Hi, we want to add a high-voltage brushless servo to the top of our hobby range. It's for people with big model cars, planes and small robots, who need more strength than our present servos give. A contract manufacturer will build it, about 20,000 a year, so it should go together on a normal line. A slip while fitting the electronics shouldn't be able to reverse the battery inside. Price is upper-middle: buyers will pay for strength and metal where it counts, not everywhere.

It runs on 6.0 to 7.4 V. At 7.4 V I need 3.14 N m at stall and 500 deg/s running free, with 160 degrees of travel on the usual 800 to 2200 microsecond pulses. Put an arm in the box with link holes out to 20 mm. It has to hold 4 kg there for a third of the time in still air. Linkages jam, so repeated stalls at full power mustn't ruin it. Keep play at the arm under 1 degree. It will see -10 to 50 C, dust and the odd splash, but it needn't be waterproof.

It must drop into the standard tray: a 41 x 20.7 mm opening, four screws on 48 x 10 mm with 4.5 mm holes open to the ends, and the shaft about 10 mm from one end of the body. Stay within 28 mm below the mounting face and 25 mm above it, arm and its screw included. The shaft end is the 25-tooth, 6 mm spline with an M3 screw, so other people's arms fit. The lead leaves at the shaft end and has to reach a receiver 250 mm away, with the three-pin JR plug at 2.54 mm pitch. Total under 80 g with lead and arm.

---

## What stall, speed and holding ask for

- **Stall:** 3.14 N m, or 157 N at the 20 mm hole.
- **Holding:** 4 kg × 9.81 × 0.02 m = 0.8 N m, a third of the time.
- **Speed:** 500 deg/s is 83.3 rpm.

A bought motor of 17.5 × 17 mm nearly fills the body's width. It gives 25 mN m at 7.4 A and 2,750 rpm/V. With an estimated 0.22 A running free through 1 ohm, it turns at 2,750 × (7.4 − 0.22) = 19,750 rpm.

I take each greased gear stage to pass on 0.86 of its torque, so four pass on 0.55. Torque then needs a ratio of at least 3.14 / (0.025 × 0.547) = 230. Speed allows at most 19,750 / 83.3 = 237. I choose 236.

## Fitting 236:1 into a 20 mm body

| Choice | Taken | Alternative | Why it loses |
|---|---|---|---|
| Number of stages | four | three, the last still 3:1 | the other two need 8.9:1 each; 89 teeth at module 0.3 make a 26.7 mm wheel in a 20.2 mm body |
| Axes | three parallel axes, 20.6 mm from motor to output | a new axis for each stage, in a row | 3 × 9.6 + 11 = 39.8 mm between the end axes alone, in a 40.3 mm body |
| Output bearings | one each side of the mesh | two stacked above the gear | the nearer one carries 2.2 times the tooth force, against 0.75 |
| Case round the motor | aluminium | nylon | 4 W through 1.35 mm of nylon over 850 mm² costs about 21 K |
| Position sensor | potentiometer | magnet and chip | the chip doesn't wear, but needs another board across the output axis |

The train goes from the motor to the middle pin, back to a cup-shaped gear round the motor's axis, to the middle pin again, and then to the output.

| Stage | Teeth | Module | Face, mm | Torque after it, N m |
|---|---|---|---|---|
| 1 | 10:54 | 0.3 | 1.0 | 0.12 |
| 2 | 12:52 | 0.3 | 1.3 | 0.43 |
| 3 | 11:37 | 0.4 | 2.05 | 1.25 |
| 4 | 11:33 | 0.5 | 4.0 | 3.2 |

The last pinion carries the largest force. Its 1.25 N m is 455 N at a 2.75 mm radius. With a form factor of about one third, the root sees 455 / (4 × 0.5 × 0.33) = 690 MPa. The cup pinion's root sees slightly more, 195 / (2.05 × 0.4 × 0.33) = 720 MPa. That calls for case-hardened steel; brass would yield.

The same force bends the 2 mm middle pin between bush faces 10 mm apart. With the third wheel's force added, that is about 1,400 MPa if the pinion lends no stiffness. I use bought needle rollers at 60 HRC; their fatigue under repeated stalls has to be tested.

Pinions have a profile shift of +0.4 against undercut, and wheels −0.4, which keeps the centres standard. Teeth are thinned by 0.05 mm a pair, so centres may close by 0.05 / (2 × tan 20°) = 0.07 mm. The deck's seats for the middle bush, the small bearing and the motor's nose get a position tolerance of 0.1 mm, or 0.05 each way. Two seats that both err fully toward each other would still bind, so the first mouldings must be measured and the mould's pins set to suit.

## The output shaft

The lower bearing, 6 × 10 × 2.5, sits inside the output gear on a hollow nylon post. The potentiometer's shaft passes up through that post. The upper one, 6 × 10 × 3, is pressed into the top cover. Their middles are 8.85 mm apart.

Worked back from the output, without the stage's friction, the tooth force at stall is 3.14 / 0.00825 / cos 20° = 405 N, and the lower bearing takes 300 N of it. A link force on the outer hole can raise that to 420 N, or load the upper bearing with 380 N, depending on its direction. On the 12 mm hole the link force is 3.14 / 0.012 = 262 N, 6.85 mm above the upper bearing's middle. The lower bearing then takes up to 300 + 262 × 6.85 / 8.85 = 503 N, the upper one 105 + 262 × 15.7 / 8.85 = 570 N. Each bearing has a static rating of 220 N. At the holding load neither sees more than about 110 N. I took this as a trade-off for keeping 10 mm rings, but stalls mustn't ruin the servo. Handbooks allow a ball bearing twice its static rating while it stands still, if it needn't run quietly. So the lower bearing needs a static rating of at least 503 / 2 = 252 N and the upper one 570 / 2 = 285 N. Whether 12 mm rings reach that and fit has to be worked out; they may make the cover taller.

Travel is 80° each way. A 2 mm steel pin in the gear meets lugs in the cover at 95°. At stall it presses with 3.14 / 0.006 = 523 N on 2 × 2.1 mm of nylon, about 125 MPa; damp PA6-GF30 breaks at roughly 110 MPa in tension. So the stops are a last resort, and the controller ends the travel 15° earlier. The pin must still become longer or sit further out.

## Heat, boards and wires

Holding takes about 2 A, so 2² × 1 ohm = 4 W stays inside. The motor is bonded into the aluminium case. A thermistor at its end cap makes the controller narrow its pulses from 70 °C and stop them at 80 °C. A stall is allowed for 2 s from cold.

The main board, 36.4 × 16.4 mm, lies across the motor's end and is soldered straight to its pins, so there are no phase wires. The supply parts go on a second board in the bay beside the motor, 8 mm away.

Three header pins carry each battery pole: 7.4 / 3 = 2.5 A a pin. The plus header has 0.5 mm square pins, 0.71 across corners. The minus header has round pins in 0.6 mm holes, which the square ones can't enter. The supply board therefore can't go on half a turn round.

The headers don't guard the lead, whose red and brown wires can be crossed at the soldering iron. So a MOSFET of 3.3 × 3.3 mm lies in the supply board's minus line, between the brown wire's pad and everything else. Its gate hangs on the red wire's pad, and it conducts only while that pad is positive. At 5 milliohms it drops 7.2 × 0.005 = 0.04 V at stall.

The potentiometer hangs under the deck. An acetal coupler grips its shaft 0.06 mm tight, so the reading has no play. Its three wires plug into the main board. The three 22 AWG wires of the 300 mm lead leave through a squeezed rubber grommet.

## Materials and processes at 20,000 a year

| Piece | Material | Process | What that asks of the shape |
|---|---|---|---|
| Centre case | aluminium 6063-T6 | extruded, sawn, milled, anodised | one profile for bay, motor seat and screw channels |
| Deck, top cover, horn | PA6-GF30 | injection moulded | draft, no side cores |
| Bottom cover | PA6 | injection moulded | the same |
| Eight gear parts | 16MnCr5 | turned, hobbed, case-hardened; the output gear from a cold-formed blank | pinions made apart from their wheels, so the hob can run out |
| Coupler | acetal | injection moulded | gate on an end that stands clear |
| Three bushes | brass C360 | turned, knurled | lead-in for the pin |
| Grommet | NBR | pressed in a mould | side core for the wires |
| Two boards | FR4 | etched, reflowed | scallops round the case screws |
| Insulating film | PET | die-cut | flat |

Motor, bearings, pins, potentiometer, headers, MOSFET, plugs and screws are bought.

The pinions' 2 mm bores need a lap after hardening. It is the least welcome step for a contract shop.

## Assembly and service

1. The deck lies in a nest and gets its bush and potentiometer. The motor stands on the deck's collar and peg, and the case comes down over it and is bonded.
2. The lead is threaded through its grommet and soldered to the joined boards. These are plugged to the potentiometer, lowered in and soldered to the motor. The grommet goes into its notch.
3. The stack is turned over. The first gear swings in under the motor pinion's tower, followed by the pins, the cup gear, the output and the third gear.
4. The covers close on four 2 × 30 screws, which hold the whole case. The arm goes on last.

All gears but the motor's pinion can be replaced by taking off the arm and those four screws. The motor can't, since it is bonded and soldered.

## Check against the brief

| Target | Verdict |
|---|---|
| 3.14 N m stall | missed by a little, and to be tested with a new winding: 0.025 × 236 × 0.547 = 3.2 with 7.4 V at the motor, but the lead drops about 0.2 V, which uses up the margin, and the MOSFET's 0.04 V and the controller's switches take more. With the present turns 3.14 N m needs 7.2 A, so these must be wound below 7.2 / 7.2 = 1 ohm; how far below, and whether the slots hold the thicker wire, has to be worked out |
| 500 deg/s | to be tested: 502 worked out, but above 0.24 A running free it misses, and the winding needs more rpm/V |
| 160° travel | met at the shaft, with stops at 190°; the pulse range is set in firmware, to be tested |
| 4 kg at 20 mm, a third of the time | to be tested at 20 °C, missed at 50 °C: 1.3 W mean over 6,300 mm² at 10 W/m²K is a 21 K rise, so in 50 °C air it reaches the cut-back. The case then averages 71 °C and the thermistor at the motor reads more; the narrowing must start above that reading, and whether this leaves room below the stop at 80 °C has to be measured in 50 °C air |
| Repeated stalls | missed: the windings' guard is firmware, which the model leaves out and a test must prove (2 s at 7.4² × 1 = 55 W heats 3.2 g of copper by up to 90 K), and either output bearing can exceed twice its static rating, and will then mark |
| Play under 1° | missed at the worst fit: 0.5° from the teeth, 0.03 mm or 0.2° from the middle pin, and 0.35° if the output's centres are 0.07 mm wide; the seats that set these centres must be held closer |
| Tray opening 41 × 20.7 | body met at 40.3 × 20.2; the grommet stands 5.7 mm out, so the servo goes in lead end first and tilted, to be tested: with the flange under the edge it spans √(40.3² + 9.1²) = 41.3 mm, so the rubber must give, or the lead and its grommet sit 1.6 mm lower |
| Screw pattern, shaft position, spline | met in size, with the shaft 9.95 mm from the end; the fit of other makers' arms is to be tested |
| 28 mm below, 25 mm above | met: 25.1 and 22.2 |
| Lead at the shaft end, to 250 mm, JR plug | met: 300 mm |
| Arm with holes out to 20 mm | met: 12, 16 and 20 mm |
| 6.0 to 7.4 V supply | to be tested at both ends |
| Normal assembly line | to be tested in a trial run, above all the first gear's swing under the tower |
| Under 80 g | met: 69 g |
| No reversed battery | met: between the boards by the headers' pins, at the lead by the MOSFET. Wire colour and a test alone would let crossed wires through; with red and brown crossed, the gate lies at the battery's minus and nothing turns the MOSFET on |
| -10 to 50 °C, dust, splashes | to be tested: lip, bead and grommet, no gasket, and only the upper bearing's shields at the shaft |
| Upper-middle price | not costed; needs quotes for 20,000 a year |

The model that follows doesn't have the changes to the output bearings, the motor's winding, the cut-back in 50 °C air, the output's centres and the stop pin yet. It can't be released until these five are settled.

design.py (build123d, millimetres) builds the pieces and their assembly, and ends with product, the parts list, where each made piece names the folder of its shop programs. Its other words: bodies: what moves as one, the first standing still; joins: how the copies of a body hold; joints: a tree, each at 0 in the pose drawn; couples: gears, screws, belts and cables; cables: drawn only; order: each copy with the way it comes from, and how far; show: about six seconds of the product at work; stands: false if it is held, hung or bolted down; mounted: what a wall, door or bench holds; yearly: how many are made in a year; spec: the ratings, loads, sizes and flows of such a product; turn: leaves its place by turning; drives: what moves each axis; tools: tool points with their payload; tolerances: datums, sizes and fits that matter, by piece. Part 1 of 2:

FILE: design.py
"""Standard-size high-voltage brushless digital servo: 3.14 N m and 500 deg/s at 7.4 V, 160 deg of travel, 69 g."""

from collections import namedtuple
from math import acos, cos, hypot, pi, radians, sin, sqrt, tan

from build123d import *


# Heights Z_... are measured from the outside of the bottom cover toward the spline; the lead is at -x, the motor at +x.

# ---- Body
LENGTH, WIDTH, HEIGHT = 40.3, 20.2, 38.7
CORNER_R = 0.9
SEAM = 0.15  # edge break at the joints of the case
DRAFT = 0.6
LEAD_IN = 0.3
INSIDE_R = 0.4
Z_CASE, Z_DECK, Z_TOP = 5.8, 21.2, 25.1  # the three joints of the case
SCREW_X, SCREW_Y = 17.7, 7.7
SCREWS = [(sx * SCREW_X, sy * SCREW_Y) for sx in (-1, 1) for sy in (-1, 1)]
X_MOTOR = 10.4
X_MIDDLE = X_MOTOR - 9.6
X_OUTPUT = X_MIDDLE - 11

# ---- Case screws
SCREW_D, SCREW_L, SCREW_PITCH = 2, 30, 0.6
SCREW_THREAD_L, SCREW_SHANK_D = 6.3, 1.75
SCREW_HEAD_D, SCREW_HEAD_H = 3.7, 1.1
SCREW_HOLE_D, HEAD_HOLE_D = 2.1, 2.2
SCREW_PILOT_D, SCREW_PILOT_L = 1.7, 6.6  # 0.85 d, for glass-filled nylon in a slim corner
SCREW_START_L = 0.6  # the thread starts beyond the thin wall beside the deck's lip
Z_SCREW = SCREW_HEAD_H  # the heads lie flush

# ---- Bottom cover
TRAY_WALL, TRAY_FLOOR = 1.25, 1.05
BEAD_H, BEAD_INSET = 0.25, 0.45
SPIGOT_D, SPIGOT_L = 3.3, 3.8
HEAD_ROOM_R = 2.05
HEAD_PAD_R, HEAD_PAD_H = 3.0, 2.1
RECESS_DEPTH, RECESS_W = 0.25, 9.2
MOTOR_ROOM_D = 17.6
RECESSES = [(-12.6, -1.5), (5.3, 14.5)]
PIP_X, PIP_D, PIP_H = -7.5, 1.2, 0.2

# ---- Centre case
CASE_H = Z_DECK - Z_CASE
CHANNEL_D, CHANNEL_NECK = 3.4, 2.8
MOTOR_SEAT_D, SEAT_LEAD_IN, MOTOR_WEB = 17.5, 0.2, 1.2
BAY_X, BAY_W = -18.9, 16.2
BAY_R, BLEND_R = 0.8, 0.7
NOTCH_W = 5.0
NOTCH_DEPTH = 2.4
COVER_SOCKET_D, COVER_SOCKET_L = 3.5, 4.2  # for the bottom cover's spigots
DECK_SOCKET_D, DECK_SOCKET_L = 3.9, 2.0  # for the deck's spigots

# ---- Gears: module, teeth, profile shift
Teeth = namedtuple("Teeth", "module count shift")
PRESSURE_ANGLE = 20
MOTOR_PINION, FIRST_WHEEL = Teeth(0.3, 10, 0.4), Teeth(0.3, 54, -0.4)
FIRST_PINION, CUP_WHEEL = Teeth(0.3, 12, 0.4), Teeth(0.3, 52, -0.4)
CUP_PINION, THIRD_WHEEL = Teeth(0.4, 11, 0.4), Teeth(0.4, 37, -0.4)
THIRD_PINION, OUTPUT_WHEEL = Teeth(0.5, 11, 0.4), Teeth(0.5, 33, -0.4)
PINION_THINNING, WHEEL_THINNING = 0.015, 0.035  # of each tooth: every stage still runs with its centres 0.07 off
AXIS_ZONE = 0.1  # the deck's seats for the gears' axes lie within this; their mould pins are set after the first shots
TOOTH_CHAMFER = 0.1
TIP_CUT = 0.04  # off a pinion's diameter, which leaves its tips a land of a third of a module or more
STUB_TIGHT, STUB_FLANK_TIGHT = 0.02, 0.005  # a pinion's stub teeth are pressed into its wheel: on their ground tips, and on each flank
STUB_ROOT_GAP = 0.05
END_PLAY = 0.1  # at each of the three faces on the middle pin
FLOAT, CUP_FLOAT = 0.2, 0.15  # end play of the pins and the output, and of the cup gear
WHEEL_GAP = 0.35  # beside the tips of a wheel
PIN_D, GEAR_BORE_D = 2, 2.02  # the bores are reamed; the hand lap that sizes them after hardening is left out
BORE_LEAD_IN = 0.2
MIDDLE_PIN_L, CUP_PIN_L, STOP_PIN_L = 13.8, 7.8, 5
BUSH_D, BUSH_L, BUSH_CHAMFER, BUSH_SEAT_D = 5, 2, 0.15, 4.95  # the bushes are knurled
PIN_SEAT_D, BUSH_BORE_D = 2.02, 2.01
Z_DECK_BUSH = 22.0
Z_COVER_BUSH = Z_DECK_BUSH + FLOAT + MIDDLE_PIN_L - BUSH_L
Z_CUP_PIN = Z_COVER_BUSH + BUSH_L - CUP_PIN_L
Z_MOTOR_PINION, MOTOR_PINION_L, GLUE_GAP = 23.6, 2.0, 0.03
Z_FIRST = Z_DECK_BUSH + BUSH_L + END_PLAY
FIRST_WHEEL_T, FIRST_PINION_L, FIRST_STUB_D = 1.0, 3.1, 3.7
Z_THIRD = Z_FIRST + FIRST_PINION_L + END_PLAY
THIRD_PINION_L = Z_COVER_BUSH - END_PLAY - Z_THIRD
THIRD_STUB_D, THIRD_STUB_L = 5.6, 2.2
THIRD_STUB_PROUD = 0.15  # the stub alone runs on its bush, and keeps the wheel's teeth off the cup pin's bush
THIRD_WHEEL_T = THIRD_STUB_L - THIRD_STUB_PROUD
# Wheels that overlap in plan stay 0.15 apart with all the end play taken up
Z_CUP, CUP_WHEEL_T, CUP_D, CUP_H = 25.5, 1.3, 10.4, 5.7
CUP_MOUTH_D, CUP_MOUTH_L, CUP_WEB, CUP_STUB_D = 8.4, 1.8, 1.2, 4.5
Z_CUP_PINION = Z_CUP + CUP_H - CUP_WEB
CUP_PINION_L = Z_COVER_BUSH - CUP_FLOAT - Z_CUP_PINION
CUP_PHASE = 180 / CUP_WHEEL.count

# ---- Ball bearings: bore, outside, width
Bearing = namedtuple("Bearing", "bore outside width")
# Each output bearing has a static rating of 220 N. The rated torque puts 110 N on the lower one, a stall 300 N, and 420 N through the horn's outer hole
MR85ZZ, MR106, MR106ZZ = Bearing(5, 8, 2.5), Bearing(6, 10, 2.5), Bearing(6, 10, 3)
RING_T, SHIELD_RECESS = 0.4, 0.15
SEAT_TIGHT, COVER_SEAT_TIGHT = 0.01, 0.04  # the outer rings are pressed: in ground steel, N7, and in the nylon cover
RING_PLAY, JOURNAL_PLAY = 0.02, 0.005  # the inner rings slide: on nylon posts, whose mould pins are trimmed to size, and on the journal, g5
RELIEF, RELIEF_STEP = 0.3, 0.6  # depth and shoulder width of the room behind a bearing
CUP_SEAT_D, LOWER_SEAT_D = MR85ZZ.outside - SEAT_TIGHT, MR106.outside - SEAT_TIGHT
UPPER_SEAT_D, JOURNAL_D = MR106ZZ.outside - COVER_SEAT_TIGHT, MR106ZZ.bore - JOURNAL_PLAY
Z_CUP_BEARING = Z_CUP + CUP_MOUTH_L
Z_UPPER_BEARING = 34.4

# ---- Output gear; the spline is the 25-tooth servo standard, nominal 6 mm, with an M3 horn screw
Z_OUTPUT, OUTPUT_WHEEL_T = 25.8, 4.8
SKIRT_D, SKIRT_L = 12, 0.7  # carries the lower bearing down, away from the mesh
WHEEL_TOP = SKIRT_L + OUTPUT_WHEEL_T
SHOULDER_D, SHOULDER_R, JOURNAL_L = 6.4, 0.4, 3.2  # the third wheel's tips pass over the fillet
SPLINE_TEETH, SPLINE_D, SPLINE_ROOT_D, SPLINE_L = 25, 5.9, 5.4, 3.8
GROOVE_ANGLE, GROOVE_ROOT_W = 90, 0.1  # V grooves, formed by a serrating wheel
SPLINE_NECK_D = 5.3
Z_SPLINE_END = 42.9
HORN_THREAD_D, HORN_THREAD_PITCH, HORN_THREAD_L, HORN_DRILL_L = 3, 0.5, 6.5, 8
POCKET_L, POCKET_W, POCKET_R = 6.1, 4.2, 1.8  # for the coupler
POCKET_DRILL_D, CHIP_ROOM = 4.1, 2.5  # the pilot runs on past the pocket and takes the broach's chips
STOP_R, STOP_HOLE_D, STOP_HOLE_L = 6.0, 2.05, 2.6  # the pin ends under the cover's ceiling, which keeps it in
TRAVEL, STOP_ANGLE = 80, 95  # each way from neutral

# ---- Coupler, between the output gear and the potentiometer
COUPLER_H, COUPLER_TIGHT = 2.0, 0.06
SLOT_L, SLOT_R, WAIST_W = 3.1, 0.2, 3.8
GATE_ROOM = 0.6  # both ends stand so far clear of the pocket, which keeps the gate's vestige off the gear
COUPLER_L = POCKET_L - 2 * GATE_ROOM
JAW_GRIP = 0.06  # the slot is so much narrower than the shaft's flats
Z_COUPLER = Z_OUTPUT + MR106.width + RELIEF

# ---- Deck
DECK_H = Z_TOP - Z_DECK
Z_DECK_UNDER, Z_DECK_FLOOR = 22.4, 23.7
DECK_SPIGOT_D, DECK_SPIGOT_L = 3.7, 1.8
LIP_H, LIP_T, LIP_INSET, LIP_TO_SCREW, LIP_PLAY = 0.8, 0.7, 0.95, 1.65, 0.1
CRUSH_R, CRUSH_TIGHT, CRUSH_X, CRUSH_Y = 0.3, 0.03, 12, 3.2  # small ribs on the lip centre the top cover without play
WELL_R, LIP_NOTCH_W = 3, 4
BUSH_BOSS_D = 7.4
FOOT_D, POST_ROOT_R, WHEEL_ROOM_D = 9, 0.15, 16.9
PEG_R, PEG_D, PEG_L, PEG_BOSS_D, PEG_HOLE_D = 6.5, 1.5, 0.9, 3, 1.55  # clocks the motor, and with it the boards, within half a degree
RIB_T, RIB_PITCH, RIBS = 1.2, 2.4, 3
Z_PEDESTAL = Z_OUTPUT - FLOAT
TOWER_D, TOWER_FLAT, TOWER_BORE_D = 7, 3.05, 4.45
WINDOW_X, Z_WINDOW, Z_TOWER = -1.0, 26.1, 27.0

# ---- Top cover; the tabs have the standard servo pattern, 48 x 10
TAB_L, TAB_T, TAB_R = 53.8, 2.4, 2.0
MOUNT_X, MOUNT_Y, MOUNT_D, MOUNT_SLOT = 24, 5, 4.5, 2.3
DIMPLE_X, DIMPLE_D, DIMPLE_L = 23.3, 2.9, 0.8
DIMPLE_FLOOR_D, DIMPLE_FLOOR_L = 2.4, 1.6
HOUSING_R, ROOF_R, Z_ROOF = 4.2, 3.2, 35.8
FACET_R, FACET_SLOPE = 9.5, 36  # the corners beside the output are bevelled round its axis
Z_RIDGE, Z_RIDGE_FOOT, RIDGE_R, RIDGE_END_R = 37.1, 34.0, 9.1, 8.7
CROWN_R, CROWN_SLOPE, CROWN_BLEND = 7.7, 18, 0.9
Z_CROWN_FOOT = 35.0
GUSSET_T, GUSSET_H, GUSSET_L = 1.4, 2.6, 5.6
ROOM_INSET, ROOM_TO_SCREW, ROOM_BLEND = 1.15, 1.95, 1.9
SHAFT_HOLE_D = 6.3
BUSH_PAD_D, BUSH_PAD_H = 7.2, 0.3
LUG_L, LUG_CRADLE, LUG_TIP_R, Z_LUG = 4.5, 0.3, 0.6, 31.6

# ---- Motor
MOTOR_D, Z_MOTOR = 17.45, 4.0
MOTOR_L = Z_DECK - Z_MOTOR
CAN_WALL, CAN_FRONT, CAP_D, CAP_PROUD = 0.45, 1.0, 16.8, 0.8
KEY_ANGLE, KEY_W, KEY_H = 65, 2.0, 0.9  # a lug of the end cap lies in a notch of the can
CAP_T, CAP_HOLLOW_D, CAP_HOLLOW_L, CAP_FLOOR = 2.6, 15.2, 1.3, 0.3  # the hollow takes the transistors under the board
NOSE_D, NOSE_L, MOTOR_SHAFT_D, MOTOR_FLAT = 4.4, 0.7, 1.5, 0.2
STACK_FROM, STACK_L, STACK_BORE_D, YOKE_T = 4.2, 10, 8.6, 1.2
POLES, POLE_W, SHOE_T, SHOE_GAP, COIL_T = 6, 2.0, 0.6, 1.0, 1.3
MAGNET_D = 8.1
TERMINAL_R, TERMINAL_L = 6.8, 1.9
PHASE_ANGLES, PHASE_PIN_D, PHASE_HOLE_D = (-26, 0, 26), 0.8, 1.0
HALL_ANGLES, HALL_PIN_D, HALL_HOLE_D = (140, 160, 180, 200, 220), 0.45, 0.6
FILM_L, FILM_W, FILM_R, FILM_T = 9.4, 14, 4.5, 0.2

# ---- Potentiometer
POT_D, POT_H, POT_EAR_T = 9.5, 4.0, 0.6
POT_SHAFT_D, POT_FLATS, POT_HOLE_D, Z_POT_TIP = 3, 2.2, 3.2, 30.5
POT_PLAY, POT_RING_T, POT_GAP = 0.1, 0.9, 0.15  # the gap over it lets the screws clamp its ears on the bosses
POT_SCREW_R, POT_SCREW_ANGLE, POT_BOSS_D = 6.6, 115, 3.4
POT_SCREW_D, POT_SCREW_L, POT_PILOT_D = 1.7, 4.5, 1.35
POT_TAG_X, POT_TAG_PITCH = 6.4, 2.0
Z_POT = Z_DECK_UNDER - POT_GAP - POT_H - POT_EAR_T

# ---- Boards, seen from the bottom cover
BOARD_T = 1.0
Z_MAIN_BOARD = Z_MOTOR  # it lies on the rim of the motor's end cap
MAIN_L, MAIN_W = 36.4, 16.4
SCALLOP_X, SCALLOP_Y, SCALLOP_R = 15.6, 5.6, 1.7
LEAD_NOTCH_W, LEAD_NOTCH_L, LEAD_NOTCH_R = 6.4, 2.0, 0.8
HEADERS, HEADER_PITCH, HEADER_WAYS = [(-4.7, -6.8), (-6.7, 6.8)], 2.0, 4
HEADER_PIN, HEADER_HOLE_D, HEADER_BAR, HEADER_TAIL = 0.5, 0.8, 2.0, 0.8
ROUND_PIN_D, ROUND_HOLE_D = 0.45, 0.6  # of the minus header; the plus header's square pins don't enter these holes, so the supply board goes on one way only
BOARD_GAP = 8
Z_SUPPLY_BOARD = Z_MAIN_BOARD + BOARD_GAP + BOARD_T
SUPPLY_FROM, SUPPLY_TO, SUPPLY_W, SUPPLY_R = -18.2, -0.2, 15.8, 1.0
LEAD_PAD_X, LEAD_PAD_PITCH, LEAD_HOLE_D = -12.6, 2.2, 1.0
SOCKET_X, SOCKET_MOUTH_Y = -12.4, -3.0  # the potentiometer's socket, JST SH, under the main board
SOCKET_W, SOCKET_L, SOCKET_H, SOCKET_PITCH = 5.0, 4.25, 2.9, 1.0
POT_PLUG_W, POT_PLUG_L, POT_PLUG_T, POT_PLUG_IN = 4.0, 5.0, 1.9, 3.0
POT_PLUG_RIB, POT_PLUG_TIGHT = 0.3, 0.04
Z_POT_PLUG = Z_MAIN_BOARD + SOCKET_H / 2
WIRE_ROOM = 2.4  # one scallop of the supply board runs so far past the socket, and lets the potentiometer's wires by
STAKING_AT, STAKING_L, STAKING_W, STAKING_H = (-1.6, -4.3), 6.4, 2.6, 0.8
GUARD_X, GUARD_Y, GUARD_W, GUARD_H = -8.0, 4.2, 3.3, 1.0  # the MOSFET that blocks a reversed battery, between the lead's ground pad and the minus header

# ---- Lead
WIRE_D = 1.3
POT_WIRE_D, POT_LOOP_R = 0.55, 1.7
Z_LEAD = Z_CASE + NOTCH_DEPTH / 2
FLANGE_W, FLANGE_H, FLANGE_T = 7.3, 4.2, 1.3
INNER_FLANGE_W = 6.0
SQUEEZE = 0.15  # a side, a fifth of the rubber round the lead
BOOT_L, BOOT_ROOT, BOOT_TIP = 4.4, (6.0, 3.7), (5.2, 2.7)
PLUG_L, PLUG_W, PLUG_T, PLUG_PITCH = 14.2, 7.9, 2.6, 2.54  # JR servo plug
PLUG_AT = (-81, -20)
HANK_AT, HANK_R, HANK_PITCH = (-86, -38), 18, 6  # the rest of the 300 mm lead lies in a loose coil

# ---- Horn
HORN_HUB_D, HORN_SOCKET_L, HORN_WEB = 9.4, 3.5, 1.5
HORN_TIGHT = 0.015  # all round the spline, a push fit
HORN_T, HORN_TIP_R, HORN_HOLE_D, HORN_HOLES = 3.3, 2.6, 2.0, (12, 16, 20)
HORN_SCREW_L, HORN_SCREW_HOLE_D, HORN_HEAD_D, HORN_HEAD_H = 6, 3.2, 5.6, 2.4
WASHER_D, WASHER_T = 7, 0.5
HORN_ANGLE = 6 * 360 / SPLINE_TEETH  # at neutral: the tooth nearest to square with the case
Z_HORN_FACE = Z_SPLINE_END + HORN_WEB
Z_FLOOR = Z_HORN_FACE + WASHER_T + HORN_HEAD_H

UP = (Align.CENTER, Align.CENTER, Align.MIN)
DOWN = (Align.CENTER, Align.CENTER, Align.MAX)


def level(z):
    return Plane.XY.offset(z)


def flat_edges(builder, z):
    return builder.edges().filter_by(Plane.XY).filter_by_position(Axis.Z, z - 0.01, z + 0.01)


def drafted(size, height):
    return size - height * tan(radians(DRAFT))


def polar(r, degrees, x=0.0):
    return x + r * cos(radians(degrees)), r * sin(radians(degrees))


def tip_d(gear):
    return gear.module * (gear.count + 2 + 2 * gear.shift) - (TIP_CUT if gear.shift > 0 else 0)


def root_d(gear):
    return gear.module * (gear.count - 2.5 + 2 * gear.shift)


def thinning(gear):
    return PINION_THINNING if gear.shift > 0 else WHEEL_THINNING


def foot_d(gear, socket=False):
    return root_d(gear) + (2 * STUB_ROOT_GAP if socket else 0)


def flank(gear, outside_d, socket=False):
    """Points up one involute flank, from the root to outside_d, as (radius, degrees from the tooth's middle). A socket is tight on the flanks and clear of the roots."""
    pressure = radians(PRESSURE_ANGLE)
    base = gear.module * gear.count / 2 * cos(pressure)
    half = (pi / 2 + 2 * gear.shift * tan(pressure) - thinning(gear) / gear.module) / gear.count + tan(pressure) - pressure - (STUB_FLANK_TIGHT / base if socket else 0)
    first = max(base, foot_d(gear, socket) / 2)
    radii = [first + (outside_d / 2 - first) * share for share in (0, 0.15, 0.4, 0.7, 1)]
    return [(r, (half - tan(acos(base / r)) + acos(base / r)) * 180 / pi) for r in radii]


def toothed(gear, outside_d=None, bore_d=None, socket=False):
    """A gear's outline with a tooth on +x. Without outside_d the tips stand just clear of the turned blank."""
    points = flank(gear, outside_d or tip_d(gear) + 0.04, socket)
    root, pitch = foot_d(gear, socket) / 2, 360 / gear.count
    (foot_r, foot), (tip_r, tip) = points[0], points[-1]
    edges = []
    for middle in (k * pitch for k in range(gear.count)):
        for side in (-1, 1):
            edges.append(Edge.make_spline([polar(r, middle + side * angle) for r, angle in points]))
            if foot_r > root:
                edges.append(Edge.make_line(polar(root, middle + side * foot), polar(foot_r, middle + side * foot)))
        edges.append(Edge.make_three_point_arc(*[polar(tip_r, middle + angle) for angle in (-tip, 0, tip)]))
        edges.append(Edge.make_three_point_arc(*[polar(root, middle + angle) for angle in (foot, pitch / 2, pitch - foot)]))
    return Face(Wire(edges), [Wire.make_circle(bore_d / 2)] if bore_d else [])


def splined(z, tight=0):
    """The spline's section, with a tooth on +x; tight makes it smaller all round."""
    slope, depth = radians(GROOVE_ANGLE / 2), (SPLINE_D - SPLINE_ROOT_D) / 2 + 0.02
    root = GROOVE_ROOT_W / 2 + tight * (1 - sin(slope)) / cos(slope)
    with BuildSketch(level(z)) as section:
        Circle(SPLINE_D / 2 - tight)
        with PolarLocations(SPLINE_ROOT_D / 2 - tight, SPLINE_TEETH, 180 / SPLINE_TEETH):
            Polygon((0, -root), (depth, -root - depth * tan(slope)), (depth, root + depth * tan(slope)), (0, root), align=None, mode=Mode.SUBTRACT)
    return section.sketch


def lead_in(d, size, align):
    """The chamfer at the mouth of a bore that runs up or down from here."""
    radii = (d / 2 + size, d / 2)
    return Solid.make_cone(*radii, size, Plane.XY if align == UP else -Plane.XY)


def octagon(inset, to_screw, z):
    """The gear room's plan: inset from the body's sides, its corners cut off to_screw short of the case screws."""
    x, y = LENGTH / 2 - inset, WIDTH / 2 - inset
    with BuildSketch(level(z)) as plan:
        Rectangle(2 * x, 2 * y)
        chamfer(plan.vertices(), x + y - SCREW_X - SCREW_Y + to_screw * sqrt(2))
        fillet(plan.vertices(), WELL_R)
    return plan.sketch


def teardrop(r_from, r_to, span, plane):
    """Two circles, span apart along x, and their tangents."""
    slope = acos((r_from - r_to) / span) * 180 / pi
    with BuildSketch(plane) as plan:
        with BuildLine():
            ThreePointArc(polar(r_from, slope), (-r_from, 0), polar(r_from, -slope))
            ThreePointArc(polar(r_to, slope, span), (span + r_to, 0), polar(r_to, -slope, span))
            for side in (-slope, slope):
                Line(polar(r_from, side), polar(r_to, side, span))
        make_face()
    return plan.sketch


# ================================================================ Case


def make_bottom_cover():
    with BuildPart() as cover:
        with BuildSketch(level(Z_CASE - BEAD_H)):
            RectangleRounded(LENGTH, WIDTH, CORNER_R)
        extrude(amount=BEAD_H - Z_CASE, taper=DRAFT)
        fillet(cover.faces().sort_by(Axis.Z)[0].edges(), 0.4)
        with BuildSketch(level(Z_CASE - BEAD_H)):  # the bead that seats on the centre case
            RectangleRounded(LENGTH - 2 * BEAD_INSET, WIDTH - 2 * BEAD_INSET, CORNER_R)
        extrude(amount=BEAD_H)
        with BuildSketch(level(Z_CASE)):
            Rectangle(LENGTH - 2 * TRAY_WALL, WIDTH - 2 * TRAY_WALL)
            with Locations(*[(x + (x > 0) * 2 - 1, y + (y > 0) * 2 - 1) for x, y in SCREWS]):  # corner posts
                RectangleRounded(SPIGOT_D + 2.2, SPIGOT_D + 2.2, SPIGOT_D / 2 + 0.1, mode=Mode.SUBTRACT)
        extrude(amount=TRAY_FLOOR - Z_CASE, taper=DRAFT, mode=Mode.SUBTRACT)
        fillet(flat_edges(cover, TRAY_FLOOR), INSIDE_R)
        with Locations((X_MOTOR, 0, Z_MAIN_BOARD)):  # the end wall is hollowed round the motor
            Cylinder(MOTOR_ROOM_D / 2, Z_CASE, align=UP, mode=Mode.SUBTRACT)
        with BuildSketch(level(TRAY_FLOOR)):  # pads over the screw heads
            with Locations(*SCREWS):
                Circle(HEAD_PAD_R)
            Rectangle(LENGTH - TRAY_WALL, WIDTH - TRAY_WALL, mode=Mode.INTERSECT)
        extrude(amount=HEAD_PAD_H - TRAY_FLOOR)
        with BuildSketch(level(TRAY_FLOOR)):  # room for the chips
            for start, end in RECESSES:
                with Locations(((start + end) / 2, 0)):
                    RectangleRounded(end - start, RECESS_W, 1.5)
        extrude(amount=-RECESS_DEPTH, taper=45, mode=Mode.SUBTRACT)
        with Locations((PIP_X, 0, TRAY_FLOOR - RECESS_DEPTH)):
            Cone(PIP_D / 2, PIP_D / 2 - PIP_H, PIP_H, align=UP)
        with Locations(*[(x, y, Z_CASE) for x, y in SCREWS]):  # spigots that enter the centre case
            Cone(SPIGOT_D / 2, drafted(SPIGOT_D / 2, SPIGOT_L), SPIGOT_L, align=UP)
        chamfer(cover.edges().group_by(Axis.Z)[-1], LEAD_IN)
        with BuildSketch():  # the heads' recesses are open at the corners
            with Locations(*[(x + (x > 0) * 4 - 2, y + (y > 0) * 4 - 2) for x, y in SCREWS]):
                RectangleRounded(2 * HEAD_ROOM_R + 4, 2 * HEAD_ROOM_R + 4, HEAD_ROOM_R)
        extrude(amount=Z_SCREW, mode=Mode.SUBTRACT)
        with Locations(*[(x, y, Z_SCREW) for x, y in SCREWS]):  # screw holes, drafted from the heads
            reach = Z_CASE + SPIGOT_L - Z_SCREW
            Cone(HEAD_HOLE_D / 2, drafted(HEAD_HOLE_D / 2, reach), reach, align=UP, mode=Mode.SUBTRACT)
    return cover.part


def case_hollows(seat_d=MOTOR_SEAT_D):
    """The two hollows of the centre case's profile: the electronics bay and the motor seat, each with two screw channels."""
    with BuildSketch() as bay:
        with Locations((BAY_X, 0)):
            Rectangle(X_MOTOR - BAY_X, BAY_W, align=(Align.MIN, Align.CENTER))
        with Locations((X_MOTOR, 0)):
            Circle(MOTOR_SEAT_D / 2 + MOTOR_WEB, mode=Mode.SUBTRACT)
        with Locations(*SCREWS[:2]):
            Circle(CHANNEL_D / 2)
        fillet([v for v in bay.vertices() if v.X > 0 and abs(v.Y) > 1], BAY_R)
        fillet([v for v in bay.vertices() if abs(v.X - BAY_X) < 1e-3 or v.X < 0 and abs(abs(v.Y) - BAY_W / 2) < 1e-3], BLEND_R)
    with BuildSketch() as seat:
        with Locations((X_MOTOR, 0)):
            Circle(seat_d / 2)
        for x, y in SCREWS[2:]:
            with Locations((x, y)):
                Circle(CHANNEL_D / 2)
            SlotCenterPoint(((x + X_MOTOR) / 2, y / 2), (x, y), CHANNEL_NECK)
        fillet([v for v in seat.vertices() if abs(hypot(v.X - X_MOTOR, v.Y) - seat_d / 2) < 1e-3 and abs(v.Y) > 1], BLEND_R / 2)
    return bay.sketch, seat.sketch


def make_centre_case():
    with BuildPart() as case:
        with BuildSketch():
            RectangleRounded(LENGTH, WIDTH, CORNER_R)
        extrude(amount=CASE_H)
        chamfer(case.edges().filter_by(Plane.XY), SEAM)
        for hollow in case_hollows():
            extrude(hollow, amount=CASE_H, dir=(0, 0, 1), mode=Mode.SUBTRACT)
        with Locations((X_MOTOR, 0)):
            add(lead_in(MOTOR_SEAT_D, SEAT_LEAD_IN, UP), mode=Mode.SUBTRACT)
        with Locations((X_MOTOR, 0, CASE_H)):
            add(lead_in(MOTOR_SEAT_D, LEAD_IN, DOWN), mode=Mode.SUBTRACT)
        with Locations((BAY_X, 0, 0)):  # notch for the grommet
            Box(4, NOTCH_W, NOTCH_DEPTH, align=UP, mode=Mode.SUBTRACT)
        with Locations(*SCREWS):
            Cylinder(COVER_SOCKET_D / 2, COVER_SOCKET_L, align=UP, mode=Mode.SUBTRACT)
        with Locations(*[(x, y, CASE_H) for x, y in SCREWS]):
            Hole(DECK_SOCKET_D / 2, DECK_SOCKET_L)
    return case.part


POT_SCREWS = [polar(POT_SCREW_R, POT_SCREW_ANGLE + turn) for turn in (0, 180)]
CRUSH_INSET = LIP_INSET - LIP_PLAY - CRUSH_TIGHT + CRUSH_R
CRUSH_RIBS = [(sx * x, sy * y) for x, y in ((CRUSH_X, WIDTH / 2 - CRUSH_INSET), (LENGTH / 2 - CRUSH_INSET, CRUSH_Y)) for sx in (-1, 1) for sy in (-1, 1)]


def pinion_room():
    """What the mould's core takes out of the deck's tower: the seat of the motor's nose, the pinion's room and its window toward the first wheel."""
    with BuildPart() as room:
        with BuildSketch():
            with Locations((X_MOTOR, 0)):
                Circle(TOWER_D / 2 + 0.2)
            with Locations((X_MOTOR + WINDOW_X, 0)):
                Rectangle(TOWER_D, 2 * TOWER_D, align=(Align.MIN, Align.CENTER), mode=Mode.SUBTRACT)
            with Locations((X_MOTOR, 0)):
                Circle(TOWER_BORE_D / 2)
        extrude(amount=Z_WINDOW - Z_DECK, taper=DRAFT)
        with Locations((X_MOTOR, 0)):
            Cone(TOWER_BORE_D / 2 + SEAT_LEAD_IN, TOWER_BORE_D / 2 - SEAT_LEAD_IN, 2 * SEAT_LEAD_IN, align=UP)
    return room.part


def bearing_post():
    """The post of the lower output bearing, from the deck's floor up."""
    shoulder = Z_PEDESTAL - Z_DECK_FLOOR
    with BuildPart() as post:
        Cylinder(MR106.bore / 2 + RING_T, shoulder, align=UP)
        Cylinder((MR106.bore - RING_PLAY) / 2, shoulder + MR106.width, align=UP)
        fillet(flat_edges(post, shoulder).sort_by(SortBy.RADIUS)[0], POST_ROOT_R)
        chamfer(post.edges().group_by(Axis.Z)[-1], LEAD_IN)
    return post.part


def make_deck():
    under, floor = Z_DECK_UNDER - Z_DECK, Z_DECK_FLOOR - Z_DECK
    with BuildPart() as deck:
        with BuildSketch():
            RectangleRounded(LENGTH, WIDTH, CORNER_R)
        extrude(amount=DECK_H, taper=DRAFT)
        chamfer(deck.faces().sort_by(Axis.Z)[-1].edges(), SEAM)
        extrude(octagon(LIP_INSET, LIP_TO_SCREW, DECK_H), amount=LIP_H)  # locates the top cover
        chamfer(deck.faces().sort_by(Axis.Z)[-1].edges(), SEAM)
        with Locations(*[(x, y, DECK_H) for x, y in CRUSH_RIBS]):
            Cylinder(CRUSH_R, LIP_H / 2, align=UP)
        with Locations(*[(x, y, DECK_H + LIP_H / 2) for x, y in CRUSH_RIBS]):
            Cone(CRUSH_R, CRUSH_R / 3, LIP_H / 3, align=UP)
        extrude(octagon(LIP_INSET + LIP_T, LIP_TO_SCREW + LIP_T, floor), amount=DECK_H, mode=Mode.SUBTRACT)
        extrude(octagon(LIP_INSET + LIP_T, LIP_TO_SCREW + LIP_T, 0), amount=under, mode=Mode.SUBTRACT)
        fillet(flat_edges(deck, under) + flat_edges(deck, floor), INSIDE_R)
        with Locations((LENGTH / 2, 0, DECK_H)):  # the lip is open where the cup gear's rim passes
            Box(4 * LIP_T + 2 * LIP_INSET, LIP_NOTCH_W, LIP_H, align=UP, mode=Mode.SUBTRACT)
        with Locations(*SCREWS):  # spigots that enter the centre case
            Cylinder(DECK_SPIGOT_D / 2, DECK_SPIGOT_L, align=DOWN)
        chamfer(deck.edges().group_by(Axis.Z)[0], LEAD_IN)
        with Locations(*SCREWS):
            Hole(SCREW_HOLE_D / 2)

        with BuildSketch(Plane(origin=(X_OUTPUT, 0, floor))):  # ribs lead the output gear's tooth load into the walls
            Circle(FOOT_D / 2)
            with GridLocations(RIB_PITCH, 0, RIBS, 1):
                Rectangle(RIB_T, WIDTH - 2 * LIP_INSET - LIP_T)
            Rectangle(LENGTH / 2 + X_OUTPUT - LIP_INSET - LIP_T / 2, RIB_T, align=(Align.MAX, Align.CENTER))
        extrude(amount=DECK_H + LIP_H - floor)
        with Locations((X_OUTPUT, 0, Z_PEDESTAL - RELIEF - Z_DECK)):  # room for the output gear's skirt
            Cylinder(SKIRT_D / 2 + WHEEL_GAP, LIP_H, align=UP, mode=Mode.SUBTRACT)
        with Locations((X_OUTPUT, 0, floor)):
            add(bearing_post())
        with Locations((X_MIDDLE, 0, floor)):  # the post is relieved for the first wheel, on the side that the tooth load pushes away from
            Cylinder(WHEEL_ROOM_D / 2 - 0.02, Z_COUPLER - Z_DECK_FLOOR, align=UP, mode=Mode.SUBTRACT)
        with Locations((X_OUTPUT, 0)):
            Hole(POT_HOLE_D / 2)
        with Locations((X_OUTPUT, 0, under)):
            add(lead_in(POT_HOLE_D, LEAD_IN, UP), mode=Mode.SUBTRACT)

        boss = Z_DECK_BUSH + BUSH_L - END_PLAY - Z_DECK
        with Locations((X_MIDDLE, 0)):  # seat of the middle pin's bush
            Cylinder(BUSH_BOSS_D / 2, boss, align=UP)
        with Locations((X_MIDDLE, 0, Z_DECK_BUSH - Z_DECK)):
            Cylinder(BUSH_SEAT_D / 2, BUSH_L, align=UP, mode=Mode.SUBTRACT)
        with Locations((X_MIDDLE, 0, boss)):
            add(lead_in(BUSH_SEAT_D, SEAT_LEAD_IN, DOWN), mode=Mode.SUBTRACT)

        with Locations((X_MOTOR, PEG_R)):  # peg that enters the motor's front face
            Cylinder(PEG_BOSS_D / 2, under, align=UP)
            Cylinder(PEG_D / 2, PEG_L, align=DOWN)
        chamfer(flat_edges(deck, -PEG_L), LEAD_IN)
        with Locations((X_MOTOR, 0)):  # collar that centres the motor's nose and stops its can
            Cylinder(TOWER_D / 2, under, align=UP)
        with BuildSketch(Plane(origin=(X_MOTOR, 0, floor))):  # tower over the motor pinion, which carries the cup gear's bearing
            Circle(TOWER_D / 2)
            with Locations((-TOWER_FLAT, 0)):  # lets the first gear swing out
                Rectangle(TOWER_D, TOWER_D, align=(Align.MAX, Align.CENTER), mode=Mode.SUBTRACT)
        extrude(amount=Z_TOWER - Z_DECK_FLOOR, taper=DRAFT)
        with Locations((X_MOTOR, 0, Z_TOWER - Z_DECK)):
            Cylinder(MR85ZZ.bore / 2 + RING_T, Z_CUP_BEARING - Z_TOWER, align=UP)
            Cylinder((MR85ZZ.bore - RING_PLAY) / 2, Z_CUP_BEARING + MR85ZZ.width - FLOAT - Z_TOWER, align=UP)
        chamfer(deck.edges().group_by(Axis.Z)[-1], LEAD_IN)
        with Locations((X_MOTOR, 0, Z_CUP_PIN - FLOAT - Z_DECK)):  # each gear pin is captive between the deck and the top cover
            Cylinder(PIN_SEAT_D / 2, CUP_PIN_L, align=UP, mode=Mode.SUBTRACT)
        with Locations((X_MOTOR, 0, Z_CUP_BEARING + MR85ZZ.width - FLOAT - Z_DECK)):
            add(lead_in(PIN_SEAT_D, LEAD_IN, DOWN), mode=Mode.SUBTRACT)
        add(pinion_room(), mode=Mode.SUBTRACT)

        with BuildSketch(level(under)):  # ring that centres the potentiometer
            with Locations((X_OUTPUT, 0)):
                Circle(POT_D / 2 + POT_PLAY + POT_RING_T)
                Circle(POT_D / 2 + POT_PLAY, mode=Mode.SUBTRACT)
        extrude(amount=-under)
        with Locations(*[(X_OUTPUT + x, y, under - POT_GAP - POT_H) for x, y in POT_SCREWS]):  # bosses for its two screws
            Cone(drafted(POT_BOSS_D / 2, POT_H + POT_GAP), POT_BOSS_D / 2, POT_H + POT_GAP, align=UP)
            Cylinder(POT_PILOT_D / 2, POT_SCREW_L, align=UP, mode=Mode.SUBTRACT)
    return deck.part


def make_top_cover():
    ceiling, span = Z_UPPER_BEARING - Z_TOP, X_MOTOR - X_OUTPUT
    crown_foot = Plane(origin=(X_OUTPUT, 0, Z_CROWN_FOOT - Z_TOP))
    with BuildPart() as housing:
        with BuildSketch(level(TAB_T)):
            RectangleRounded(LENGTH, WIDTH, HOUSING_R)
        extrude(amount=Z_ROOF - Z_TOP - TAB_T, taper=DRAFT)
        fillet(housing.faces().sort_by(Axis.Z)[-1].edges(), ROOF_R)
        with BuildSketch(Plane(origin=(X_OUTPUT, 0, Z_ROOF - Z_TOP), x_dir=(0, 1, 0), z_dir=(1, 0, 0))):
            Polygon((FACET_R, 0), (FACET_R + 5, -5 / tan(radians(FACET_SLOPE))), (FACET_R + 5, 0), align=None)
        revolve(axis=Axis((X_OUTPUT, 0, 0), (0, 0, 1)), revolution_arc=180, mode=Mode.SUBTRACT)
    with BuildPart() as ridge:  # stiffens the roof over the gear pins
        extrude(teardrop(RIDGE_R, RIDGE_END_R, span, Plane(origin=(X_OUTPUT, 0, Z_RIDGE_FOOT - Z_TOP))), amount=Z_RIDGE - Z_RIDGE_FOOT, taper=CROWN_SLOPE)
        fillet(ridge.faces().sort_by(Axis.Z)[-1].edges(), CROWN_BLEND)
    with BuildPart() as crown:  # houses the upper output bearing
        with Locations(crown_foot):
            Cone(CROWN_R, CROWN_R - (HEIGHT - Z_CROWN_FOOT) * tan(radians(CROWN_SLOPE)), HEIGHT - Z_CROWN_FOOT, align=UP)
        fillet(crown.faces().sort_by(Axis.Z)[-1].edges(), CROWN_BLEND)

    with BuildPart() as cover:
        with BuildSketch() as tabs:
            RectangleRounded(TAB_L, WIDTH, TAB_R)
            with GridLocations(2 * MOUNT_X, 2 * MOUNT_Y, 2, 2):
                Circle(MOUNT_D / 2, mode=Mode.SUBTRACT)
            with GridLocations(TAB_L, 2 * MOUNT_Y, 2, 2):
                Rectangle(TAB_L - 2 * MOUNT_X, MOUNT_SLOT, mode=Mode.SUBTRACT)
            fillet([v for v in tabs.vertices() if abs(abs(abs(v.Y) - MOUNT_Y) - MOUNT_SLOT / 2) < 1e-3], 0.25)
        extrude(amount=TAB_T)
        add([housing.part, ridge.part, crown.part])
        with BuildSketch(Plane.XZ):  # gussets
            for end in (-1, 1):
                x = end * (LENGTH / 2 - 0.5)
                Polygon(*[(x, TAB_T), (x + end * GUSSET_L, TAB_T), (x + end * GUSSET_L, TAB_T + 0.3), (x, TAB_T + GUSSET_H)][::end], align=None)
        extrude(amount=GUSSET_T / 2, both=True)
        with GridLocations(2 * DIMPLE_X, 0, 2, 1):
            Cylinder(DIMPLE_D / 2, DIMPLE_L, align=UP, mode=Mode.SUBTRACT)
            Cylinder(DIMPLE_FLOOR_D / 2, DIMPLE_FLOOR_L, align=UP, mode=Mode.SUBTRACT)

        with BuildPart(mode=Mode.SUBTRACT) as room:
            extrude(octagon(ROOM_INSET, ROOM_TO_SCREW, 0), amount=ceiling)
            draft(room.faces().sort_by(Axis.Z)[1:-1], Plane.XY, DRAFT)
            fillet(room.faces().sort_by(Axis.Z)[-1].edges(), ROOM_BLEND)
        extrude(octagon(LIP_INSET - LIP_PLAY, LIP_TO_SCREW - LIP_PLAY, 0), amount=LIP_H + END_PLAY, mode=Mode.SUBTRACT)
        stops = [polar(STOP_R, side * (180 - STOP_ANGLE)) for side in (-1, 1)]
        with BuildSketch(Plane(origin=(X_OUTPUT, 0, Z_LUG - Z_TOP))) as lugs:  # two lugs cradle the stop pin, and pass the upper bearing and the third wheel
            with Locations((stops[0][0] + PIN_D / 2 - LUG_CRADLE, 0)):
                Rectangle(LUG_L, WIDTH - 2 * ROOM_INSET, align=(Align.MIN, Align.CENTER))
            Circle(UPPER_SEAT_D / 2 + LEAD_IN, mode=Mode.SUBTRACT)
            with Locations((X_MIDDLE - X_OUTPUT, 0)):
                Circle(tip_d(THIRD_WHEEL) / 2 + WHEEL_GAP, mode=Mode.SUBTRACT)
            fillet(lugs.vertices().sort_by(lambda v: abs(v.Y))[:2], LUG_TIP_R)
            with Locations(*stops):
                Circle(PIN_D / 2, mode=Mode.SUBTRACT)
        extrude(amount=Z_UPPER_BEARING - Z_LUG)
        with Locations((X_MIDDLE, 0, ceiling), (X_MOTOR, 0, ceiling)):
            Cylinder(BUSH_PAD_D / 2, BUSH_PAD_H, align=DOWN)
        with Locations(*[(x, 0, Z_COVER_BUSH - Z_TOP) for x in (X_MIDDLE, X_MOTOR)]):
            Cylinder(BUSH_SEAT_D / 2, BUSH_L, align=UP, mode=Mode.SUBTRACT)
        with Locations(*[(x, 0, ceiling - BUSH_PAD_H) for x in (X_MIDDLE, X_MOTOR)]):
            add(lead_in(BUSH_SEAT_D, SEAT_LEAD_IN, UP), mode=Mode.SUBTRACT)
        with Locations((X_OUTPUT, 0, ceiling)):
            Cylinder(UPPER_SEAT_D / 2, MR106ZZ.width, align=UP, mode=Mode.SUBTRACT)
            add(lead_in(UPPER_SEAT_D, LEAD_IN, UP), mode=Mode.SUBTRACT)
            Cylinder(MR106ZZ.outside / 2 - RELIEF_STEP, MR106ZZ.width + RELIEF, align=UP, mode=Mode.SUBTRACT)
            Cylinder(SHAFT_HOLE_D / 2, HEIGHT - Z_UPPER_BEARING, align=UP, mode=Mode.SUBTRACT)
        with Locations(*SCREWS):
            Cylinder(SCREW_PILOT_D / 2, SCREW_PILOT_L, align=UP, mode=Mode.SUBTRACT)
            Cylinder(SCREW_D / 2, SCREW_START_L, align=UP, mode=Mode.SUBTRACT)
        with Locations(*[(x, y, SCREW_START_L) for x, y in SCREWS]):
            Cone(SCREW_D / 2, SCREW_PILOT_D / 2, LEAD_IN, align=UP, mode=Mode.SUBTRACT)
    return cover.part


def make_grommet():
    """Along x, with the outside of the case's end wall at x = 0."""
    wall = LENGTH / 2 + BAY_X
    with BuildPart() as grommet:
        for x, width in ((-FLANGE_T, FLANGE_W), (wall, INNER_FLANGE_W)):
            with BuildSketch(Plane.YZ.offset(x)):
                RectangleRounded(width, FLANGE_H, 0.7)
            extrude(amount=FLANGE_T)
        fillet(grommet.edges().filter_by(Plane.YZ), 0.35)
        Box(wall, NOTCH_W + 2 * SQUEEZE, NOTCH_DEPTH + 2 * SQUEEZE, align=(Align.MIN, Align.CENTER, Align.CENTER))  # as moulded
        for x, size in ((-FLANGE_T, BOOT_ROOT), (-FLANGE_T - BOOT_L, BOOT_TIP)):
            with BuildSketch(Plane.YZ.offset(x)):
                RectangleRounded(*size, 0.5)
        loft()
        with BuildSketch(Plane.YZ):  # the squeeze of the notch closes this on the flat three-wire lead
            SlotOverall(3 * WIRE_D, WIRE_D)
        extrude(amount=FLANGE_T + BOOT_L, both=True, mode=Mode.SUBTRACT)
    return grommet.part


def make_horn():
    """The single-arm horn that comes with the servo"""
    with BuildPart() as horn:
        extrude(teardrop(HORN_HUB_D / 2, HORN_TIP_R, HORN_HOLES[-1], Plane.XY), amount=-HORN_T)
        fillet(horn.faces().sort_by(Axis.Z)[-1].edges(), 0.5)
        with BuildSketch(level(-HORN_T)):
            Circle(HORN_HUB_D / 2 - 0.2)
        extrude(amount=HORN_T - HORN_WEB - HORN_SOCKET_L, taper=2)
        extrude(splined(-HORN_WEB, HORN_TIGHT), amount=-HORN_SOCKET_L, mode=Mode.SUBTRACT)
        with Locations((0, 0, -HORN_WEB - HORN_SOCKET_L)):
            Cone(SPLINE_D / 2 + 0.2, SPLINE_D / 2 - 0.4, 0.6, align=UP, mode=Mode.SUBTRACT)
        Hole(HORN_SCREW_HOLE_D / 2)
        with Locations(*[(x, 0) for x in HORN_HOLES]):
            Hole(HORN_HOLE_D / 2)
    return horn.part


# ================================================================ Gear train


def flatted(d):
    """The section of the motor's shaft where the pinion sits."""
    with BuildSketch() as section:
        Circle(d / 2)
        with Locations((d - MOTOR_FLAT, 0)):
            Rectangle(d, d, mode=Mode.SUBTRACT)
    return section.sketch


def pinion(gear, length, stub_d, stub_l):
    """A pinion that runs on a pin; at its foot the teeth are turned down to stubs, which are pressed into a wheel and drive it by their form."""
    with BuildPart() as part:
        with Locations((0, 0, stub_l)):
            Cylinder(tip_d(gear) / 2, length - stub_l, align=UP)
        Cylinder(stub_d / 2, stub_l, align=UP)
        chamfer(part.edges().filter_by(GeomType.CIRCLE).group_by(Axis.Z)[0], BORE_LEAD_IN)
        chamfer(part.edges().filter_by(GeomType.CIRCLE).group_by(Axis.Z)[-1], TOOTH_CHAMFER)
        Hole(GEAR_BORE_D / 2)
        chamfer(part.edges().filter_by(GeomType.CIRCLE).group_by(SortBy.RADIUS)[0], BORE_LEAD_IN)
        extrude(toothed(gear), amount=length, dir=(0, 0, 1), mode=Mode.INTERSECT)
    return part.part


def stub_socket(mate, stub_d):
    return toothed(mate, stub_d - STUB_TIGHT, socket=True)


def wheel(gear, thickness, mate, stub_d):
    """A flat wheel, broached for the stub teeth of its pinion."""
    with BuildPart() as part:
        extrude(toothed(gear, tip_d(gear)), amount=thickness, dir=(0, 0, 1))
        extrude(stub_socket(mate, stub_d), amount=thickness, dir=(0, 0, 1), mode=Mode.SUBTRACT)
    return part.part


def make_motor_pinion():
    with BuildPart() as part:
        Cylinder(tip_d(MOTOR_PINION) / 2, MOTOR_PINION_L, align=UP)
        chamfer(part.edges().filter_by(GeomType.CIRCLE), TOOTH_CHAMFER)
        extrude(toothed(MOTOR_PINION), amount=MOTOR_PINION_L, dir=(0, 0, 1), mode=Mode.INTERSECT)
        extrude(flatted(MOTOR_SHAFT_D + GLUE_GAP), amount=MOTOR_PINION_L, dir=(0, 0, 1), mode=Mode.SUBTRACT)
    return part.part


def make_first_wheel():
    return wheel(FIRST_WHEEL, FIRST_WHEEL_T, FIRST_PINION, FIRST_STUB_D)


def make_first_pinion():
    return pinion(FIRST_PINION, FIRST_PINION_L, FIRST_STUB_D, FIRST_WHEEL_T)


def make_cup_gear():
    with BuildPart() as cup:
        Cylinder(CUP_D / 2, CUP_H, align=UP)
        chamfer(cup.edges().group_by(Axis.Z)[-1], 2 * LEAD_IN)
        Cylinder(CUP_MOUTH_D / 2, CUP_MOUTH_L - SEAT_LEAD_IN, align=UP, mode=Mode.SUBTRACT)
        with Locations((0, 0, CUP_MOUTH_L)):  # bearing seat
            Cone(CUP_MOUTH_D / 2, CUP_SEAT_D / 2, SEAT_LEAD_IN, align=DOWN, mode=Mode.SUBTRACT)
            Cylinder(CUP_SEAT_D / 2, MR85ZZ.width, align=UP, mode=Mode.SUBTRACT)
        Cylinder(MR85ZZ.outside / 2 - RELIEF_STEP, CUP_H - CUP_WEB, align=UP, mode=Mode.SUBTRACT)
        socket = stub_socket(CUP_PINION, CUP_STUB_D).rotate(Axis.Z, -CUP_PHASE)
        extrude(socket, amount=CUP_H, dir=(0, 0, 1), mode=Mode.SUBTRACT)
        extrude(toothed(CUP_WHEEL, tip_d(CUP_WHEEL), bore_d=CUP_D), amount=CUP_WHEEL_T, dir=(0, 0, 1))
    return cup.part


def make_cup_pinion():
    return pinion(CUP_PINION, CUP_PINION_L, CUP_STUB_D, CUP_WEB)


def make_third_wheel():
    return wheel(THIRD_WHEEL, THIRD_WHEEL_T, THIRD_PINION, THIRD_STUB_D)


def make_third_pinion():
    return pinion(THIRD_PINION, THIRD_PINION_L, THIRD_STUB_D, THIRD_STUB_L)


def make_output_gear():
    shoulder, end, pocket = Z_UPPER_BEARING - Z_OUTPUT, Z_SPLINE_END - Z_OUTPUT, Z_COUPLER - Z_OUTPUT
    with BuildPart() as gear:
        with Locations((0, 0, SKIRT_L)):
            Cylinder(tip_d(OUTPUT_WHEEL) / 2, OUTPUT_WHEEL_T, align=UP)
        chamfer(gear.edges().filter_by(GeomType.CIRCLE), TOOTH_CHAMFER)
        Cylinder(SKIRT_D / 2, SKIRT_L, align=UP)
        Cylinder(SHOULDER_D / 2, shoulder, align=UP)
        fillet(flat_edges(gear, WHEEL_TOP).sort_by(SortBy.RADIUS)[0], SHOULDER_R)
        Cylinder(JOURNAL_D / 2, shoulder + JOURNAL_L, align=UP)
        with Locations((0, 0, shoulder + JOURNAL_L)):
            Cone(JOURNAL_D / 2, SPLINE_NECK_D / 2, 0.5, align=UP)
        Cylinder(SPLINE_NECK_D / 2, end - SPLINE_L, align=UP)
        with BuildPart():  # the spline, with a lead-in
            extrude(splined(end), amount=-SPLINE_L)
            with Locations((0, 0, end)):
                Cone(SPLINE_NECK_D / 2 + SPLINE_L, SPLINE_NECK_D / 2, SPLINE_L, align=DOWN, mode=Mode.INTERSECT)
        with Locations((0, 0, end)):  # M3 for the horn screw
            Hole(HORN_THREAD_D / 2, HORN_THREAD_L)
            Hole((HORN_THREAD_D - HORN_THREAD_PITCH) / 2, HORN_DRILL_L)
        Cylinder(LOWER_SEAT_D / 2, MR106.width, align=UP, mode=Mode.SUBTRACT)  # seat of the lower bearing
        add(lead_in(LOWER_SEAT_D, SEAT_LEAD_IN, UP), mode=Mode.SUBTRACT)
        Cylinder(MR106.outside / 2 - RELIEF_STEP, pocket, align=UP, mode=Mode.SUBTRACT)
        Cylinder(POCKET_DRILL_D / 2, pocket + COUPLER_H + CHIP_ROOM, align=UP, mode=Mode.SUBTRACT)
        with BuildSketch(level(pocket)):  # drives the coupler
            RectangleRounded(POCKET_L, POCKET_W, POCKET_R)
        extrude(amount=COUPLER_H, mode=Mode.SUBTRACT)
        with Locations((-STOP_R, 0, WHEEL_TOP)):
            Hole(STOP_HOLE_D / 2, STOP_HOLE_L)
        extrude(toothed(OUTPUT_WHEEL), amount=end, dir=(0, 0, 1), mode=Mode.INTERSECT)
    return gear.part

def make_coupler():
    """Pressed into the output gear by its four rounded corners; its waisted sides spring against the flats of the potentiometer's shaft"""
    with BuildPart() as coupler:
        with BuildSketch():
            RectangleRounded(POCKET_L + COUPLER_TIGHT, POCKET_W + COUPLER_TIGHT, POCKET_R + COUPLER_TIGHT / 2)
            Rectangle(COUPLER_L, 2 * POCKET_W, mode=Mode.INTERSECT)
        extrude(amount=COUPLER_H)
        chamfer(coupler.faces().sort_by(Axis.Z)[-1].edges(), LEAD_IN)
        with BuildSketch():
            with GridLocations(0, WAIST_W + 1, 1, 2):
                RectangleRounded(SLOT_L, 1, SLOT_R)
        extrude(amount=COUPLER_H, mode=Mode.SUBTRACT)
        with BuildSketch():
            RectangleRounded(SLOT_L, POT_FLATS - JAW_GRIP, SLOT_R)
        extrude(amount=COUPLER_H, mode=Mode.SUBTRACT)
        chamfer(coupler.faces().sort_by(Axis.Z)[0].inner_wires()[0].edges(), LEAD_IN)
    return coupler.part


def make_bush():
    with BuildPart() as bush:
        Cylinder(BUSH_D / 2, BUSH_L, align=UP)
        chamfer(bush.edges().filter_by(GeomType.CIRCLE), BUSH_CHAMFER)
        with Locations((0, 0, BUSH_L)):  # the pin enters here
            CounterSinkHole(BUSH_BORE_D / 2, BUSH_BORE_D / 2 + LEAD_IN, counter_sink_angle=90)
    return bush.part


# ================================================================ Boards

PHASE_PINS = [polar(TERMINAL_R, angle, X_MOTOR) for angle in PHASE_ANGLES]
HALL_PINS = [polar(TERMINAL_R, angle, X_MOTOR) for angle in HALL_ANGLES]
HEADER_PINS = [[(x + (k - (HEADER_WAYS - 1) / 2) * HEADER_PITCH, y) for k in range(HEADER_WAYS)] for x, y in HEADERS]
HEADER_HOLES = list(zip(HEADER_PINS, (HEADER_HOLE_D, ROUND_HOLE_D)))  # plus, minus
LEAD_PADS = [(LEAD_PAD_X, k * LEAD_PAD_PITCH) for k in (-1, 0, 1)]  # signal, plus, ground


def scallops():
    """What the boards leave free round the case screws."""
    with BuildSketch() as corners:
        with GridLocations(2 * SCALLOP_X + 8, 2 * SCALLOP_Y + 8, 2, 2):
            RectangleRounded(8, 8, SCALLOP_R)
    return corners.sketch


def make_main_board():
    with BuildPart() as board:
        with BuildSketch() as outline:
            Rectangle(MAIN_L, MAIN_W)
            add(scallops(), mode=Mode.SUBTRACT)
            with Locations((-MAIN_L / 2, 0)):
                RectangleRounded(2 * LEAD_NOTCH_L, LEAD_NOTCH_W, LEAD_NOTCH_R, mode=Mode.SUBTRACT)
            fillet([v for v in outline.vertices().group_by(Axis.X)[0] if abs(v.Y) < SCALLOP_Y - 1], LEAD_NOTCH_R)
        extrude(amount=BOARD_T)
        for places, d in ((PHASE_PINS, PHASE_HOLE_D), (HALL_PINS, HALL_HOLE_D), *HEADER_HOLES):
            with Locations(*places):
                Hole(d / 2)
    return board.part


def make_supply_board():
    with BuildPart() as board:
        with BuildSketch():
            with Locations(((SUPPLY_FROM + SUPPLY_TO) / 2, 0)):
                RectangleRounded(SUPPLY_TO - SUPPLY_FROM, SUPPLY_W, SUPPLY_R)
            add(scallops(), mode=Mode.SUBTRACT)
            with Locations((SOCKET_X + WIRE_ROOM, -SCALLOP_Y)):
                RectangleRounded(SUPPLY_W, SUPPLY_W, LEAD_NOTCH_R, align=Align.MAX, mode=Mode.SUBTRACT)
        extrude(amount=BOARD_T)
        for places, d in ((LEAD_PADS, LEAD_HOLE_D), *HEADER_HOLES):
            with Locations(*places):
                Hole(d / 2)
    return board.part


def make_insulating_film():
    with BuildPart() as film:
        with BuildSketch():  # lies between the two rows of terminals
            RectangleRounded(FILM_L, FILM_W, FILM_R)
        extrude(amount=FILM_T)
    return film.part


# ================================================================ Bought parts


def make_staking_compound():
    with BuildPart() as blob:
        with BuildSketch():
            SlotOverall(STAKING_L, STAKING_W)
        extrude(amount=STAKING_H)
        fillet(blob.faces().sort_by(Axis.Z)[-1].edges(), STAKING_H - 0.05)
    return blob.part


def make_battery_guard():
    with BuildPart() as guard:
        Box(GUARD_W, GUARD_W, GUARD_H, align=UP)
    return guard.part


def make_header_pins(round_pins=False):
    length = BOARD_GAP + 2 * (BOARD_T + HEADER_TAIL)
    with BuildPart() as pins:
        with Locations((0, 0, BOARD_GAP / 2)):
            with GridLocations(HEADER_PITCH, 0, HEADER_WAYS, 1):
                if round_pins:
                    Cylinder(ROUND_PIN_D / 2, length)
                else:
                    Box(HEADER_PIN, HEADER_PIN, length)
    return pins.part


def make_header_bars(round_pins=False):
    with BuildPart() as bars:
        with BuildSketch(Plane.XY, level(BOARD_GAP - HEADER_BAR)):
            RectangleRounded(HEADER_WAYS * HEADER_PITCH, HEADER_PITCH, 0.3)
        extrude(amount=HEADER_BAR)
        add(make_header_pins(round_pins), mode=Mode.SUBTRACT)
    return bars.part


def cap_key():
    with BuildPart() as key:
        with BuildSketch(level(CAP_PROUD)):
            with PolarLocations(MOTOR_D / 2, 1, KEY_ANGLE):
                Rectangle(2 * CAN_WALL, KEY_W, align=(Align.MAX, Align.CENTER))
        extrude(amount=KEY_H)
    return key.part


def make_motor_can():
    with BuildPart() as can:
        with Locations((0, 0, CAP_PROUD)):
            Cylinder(MOTOR_D / 2, MOTOR_L - CAP_PROUD, align=UP)
        chamfer(can.edges().group_by(Axis.Z)[-1], LEAD_IN)
        with Locations((0, 0, MOTOR_L)):  # houses the front bearing
            Cylinder(NOSE_D / 2, NOSE_L, align=UP)
        Cylinder(MOTOR_D / 2 - CAN_WALL, MOTOR_L - CAN_FRONT, align=UP, mode=Mode.SUBTRACT)
        Hole(MOTOR_SHAFT_D / 2 + 0.015)
        with Locations((0, PEG_R)):  # locating hole
            Hole(PEG_HOLE_D / 2)
        add(cap_key(), mode=Mode.SUBTRACT)
    return can.part


def make_motor_end_cap():
    with BuildPart() as cap:
        Cylinder(CAP_D / 2, CAP_PROUD, align=UP)
        Cylinder(MOTOR_D / 2 - CAN_WALL, CAP_T, align=UP)
        add(cap_key())
        Cylinder(MOTOR_D / 2, CAP_T, align=UP, mode=Mode.INTERSECT)
        Cylinder(CAP_HOLLOW_D / 2, CAP_HOLLOW_L, align=UP, mode=Mode.SUBTRACT)
        with Locations((0, 0, CAP_T)):
            Hole(MOTOR_SHAFT_D / 2 + 0.015, CAP_T - CAP_HOLLOW_L - CAP_FLOOR)
            with PolarLocations(MAGNET_D / 2 - 1, 3, 60):  # Hall sensors
                Box(1.5, 2.4, 0.8, align=UP)
        add(make_motor_terminals(), mode=Mode.SUBTRACT)
    return cap.part


def make_motor_terminals():
    with BuildPart() as terminals:
        for angles, d in ((PHASE_ANGLES, PHASE_PIN_D), (HALL_ANGLES, HALL_PIN_D)):
            with Locations(*[(*polar(TERMINAL_R, angle), -TERMINAL_L) for angle in angles]):
                Cylinder(d / 2, TERMINAL_L + STACK_FROM - COIL_T, align=UP)
    return terminals.part
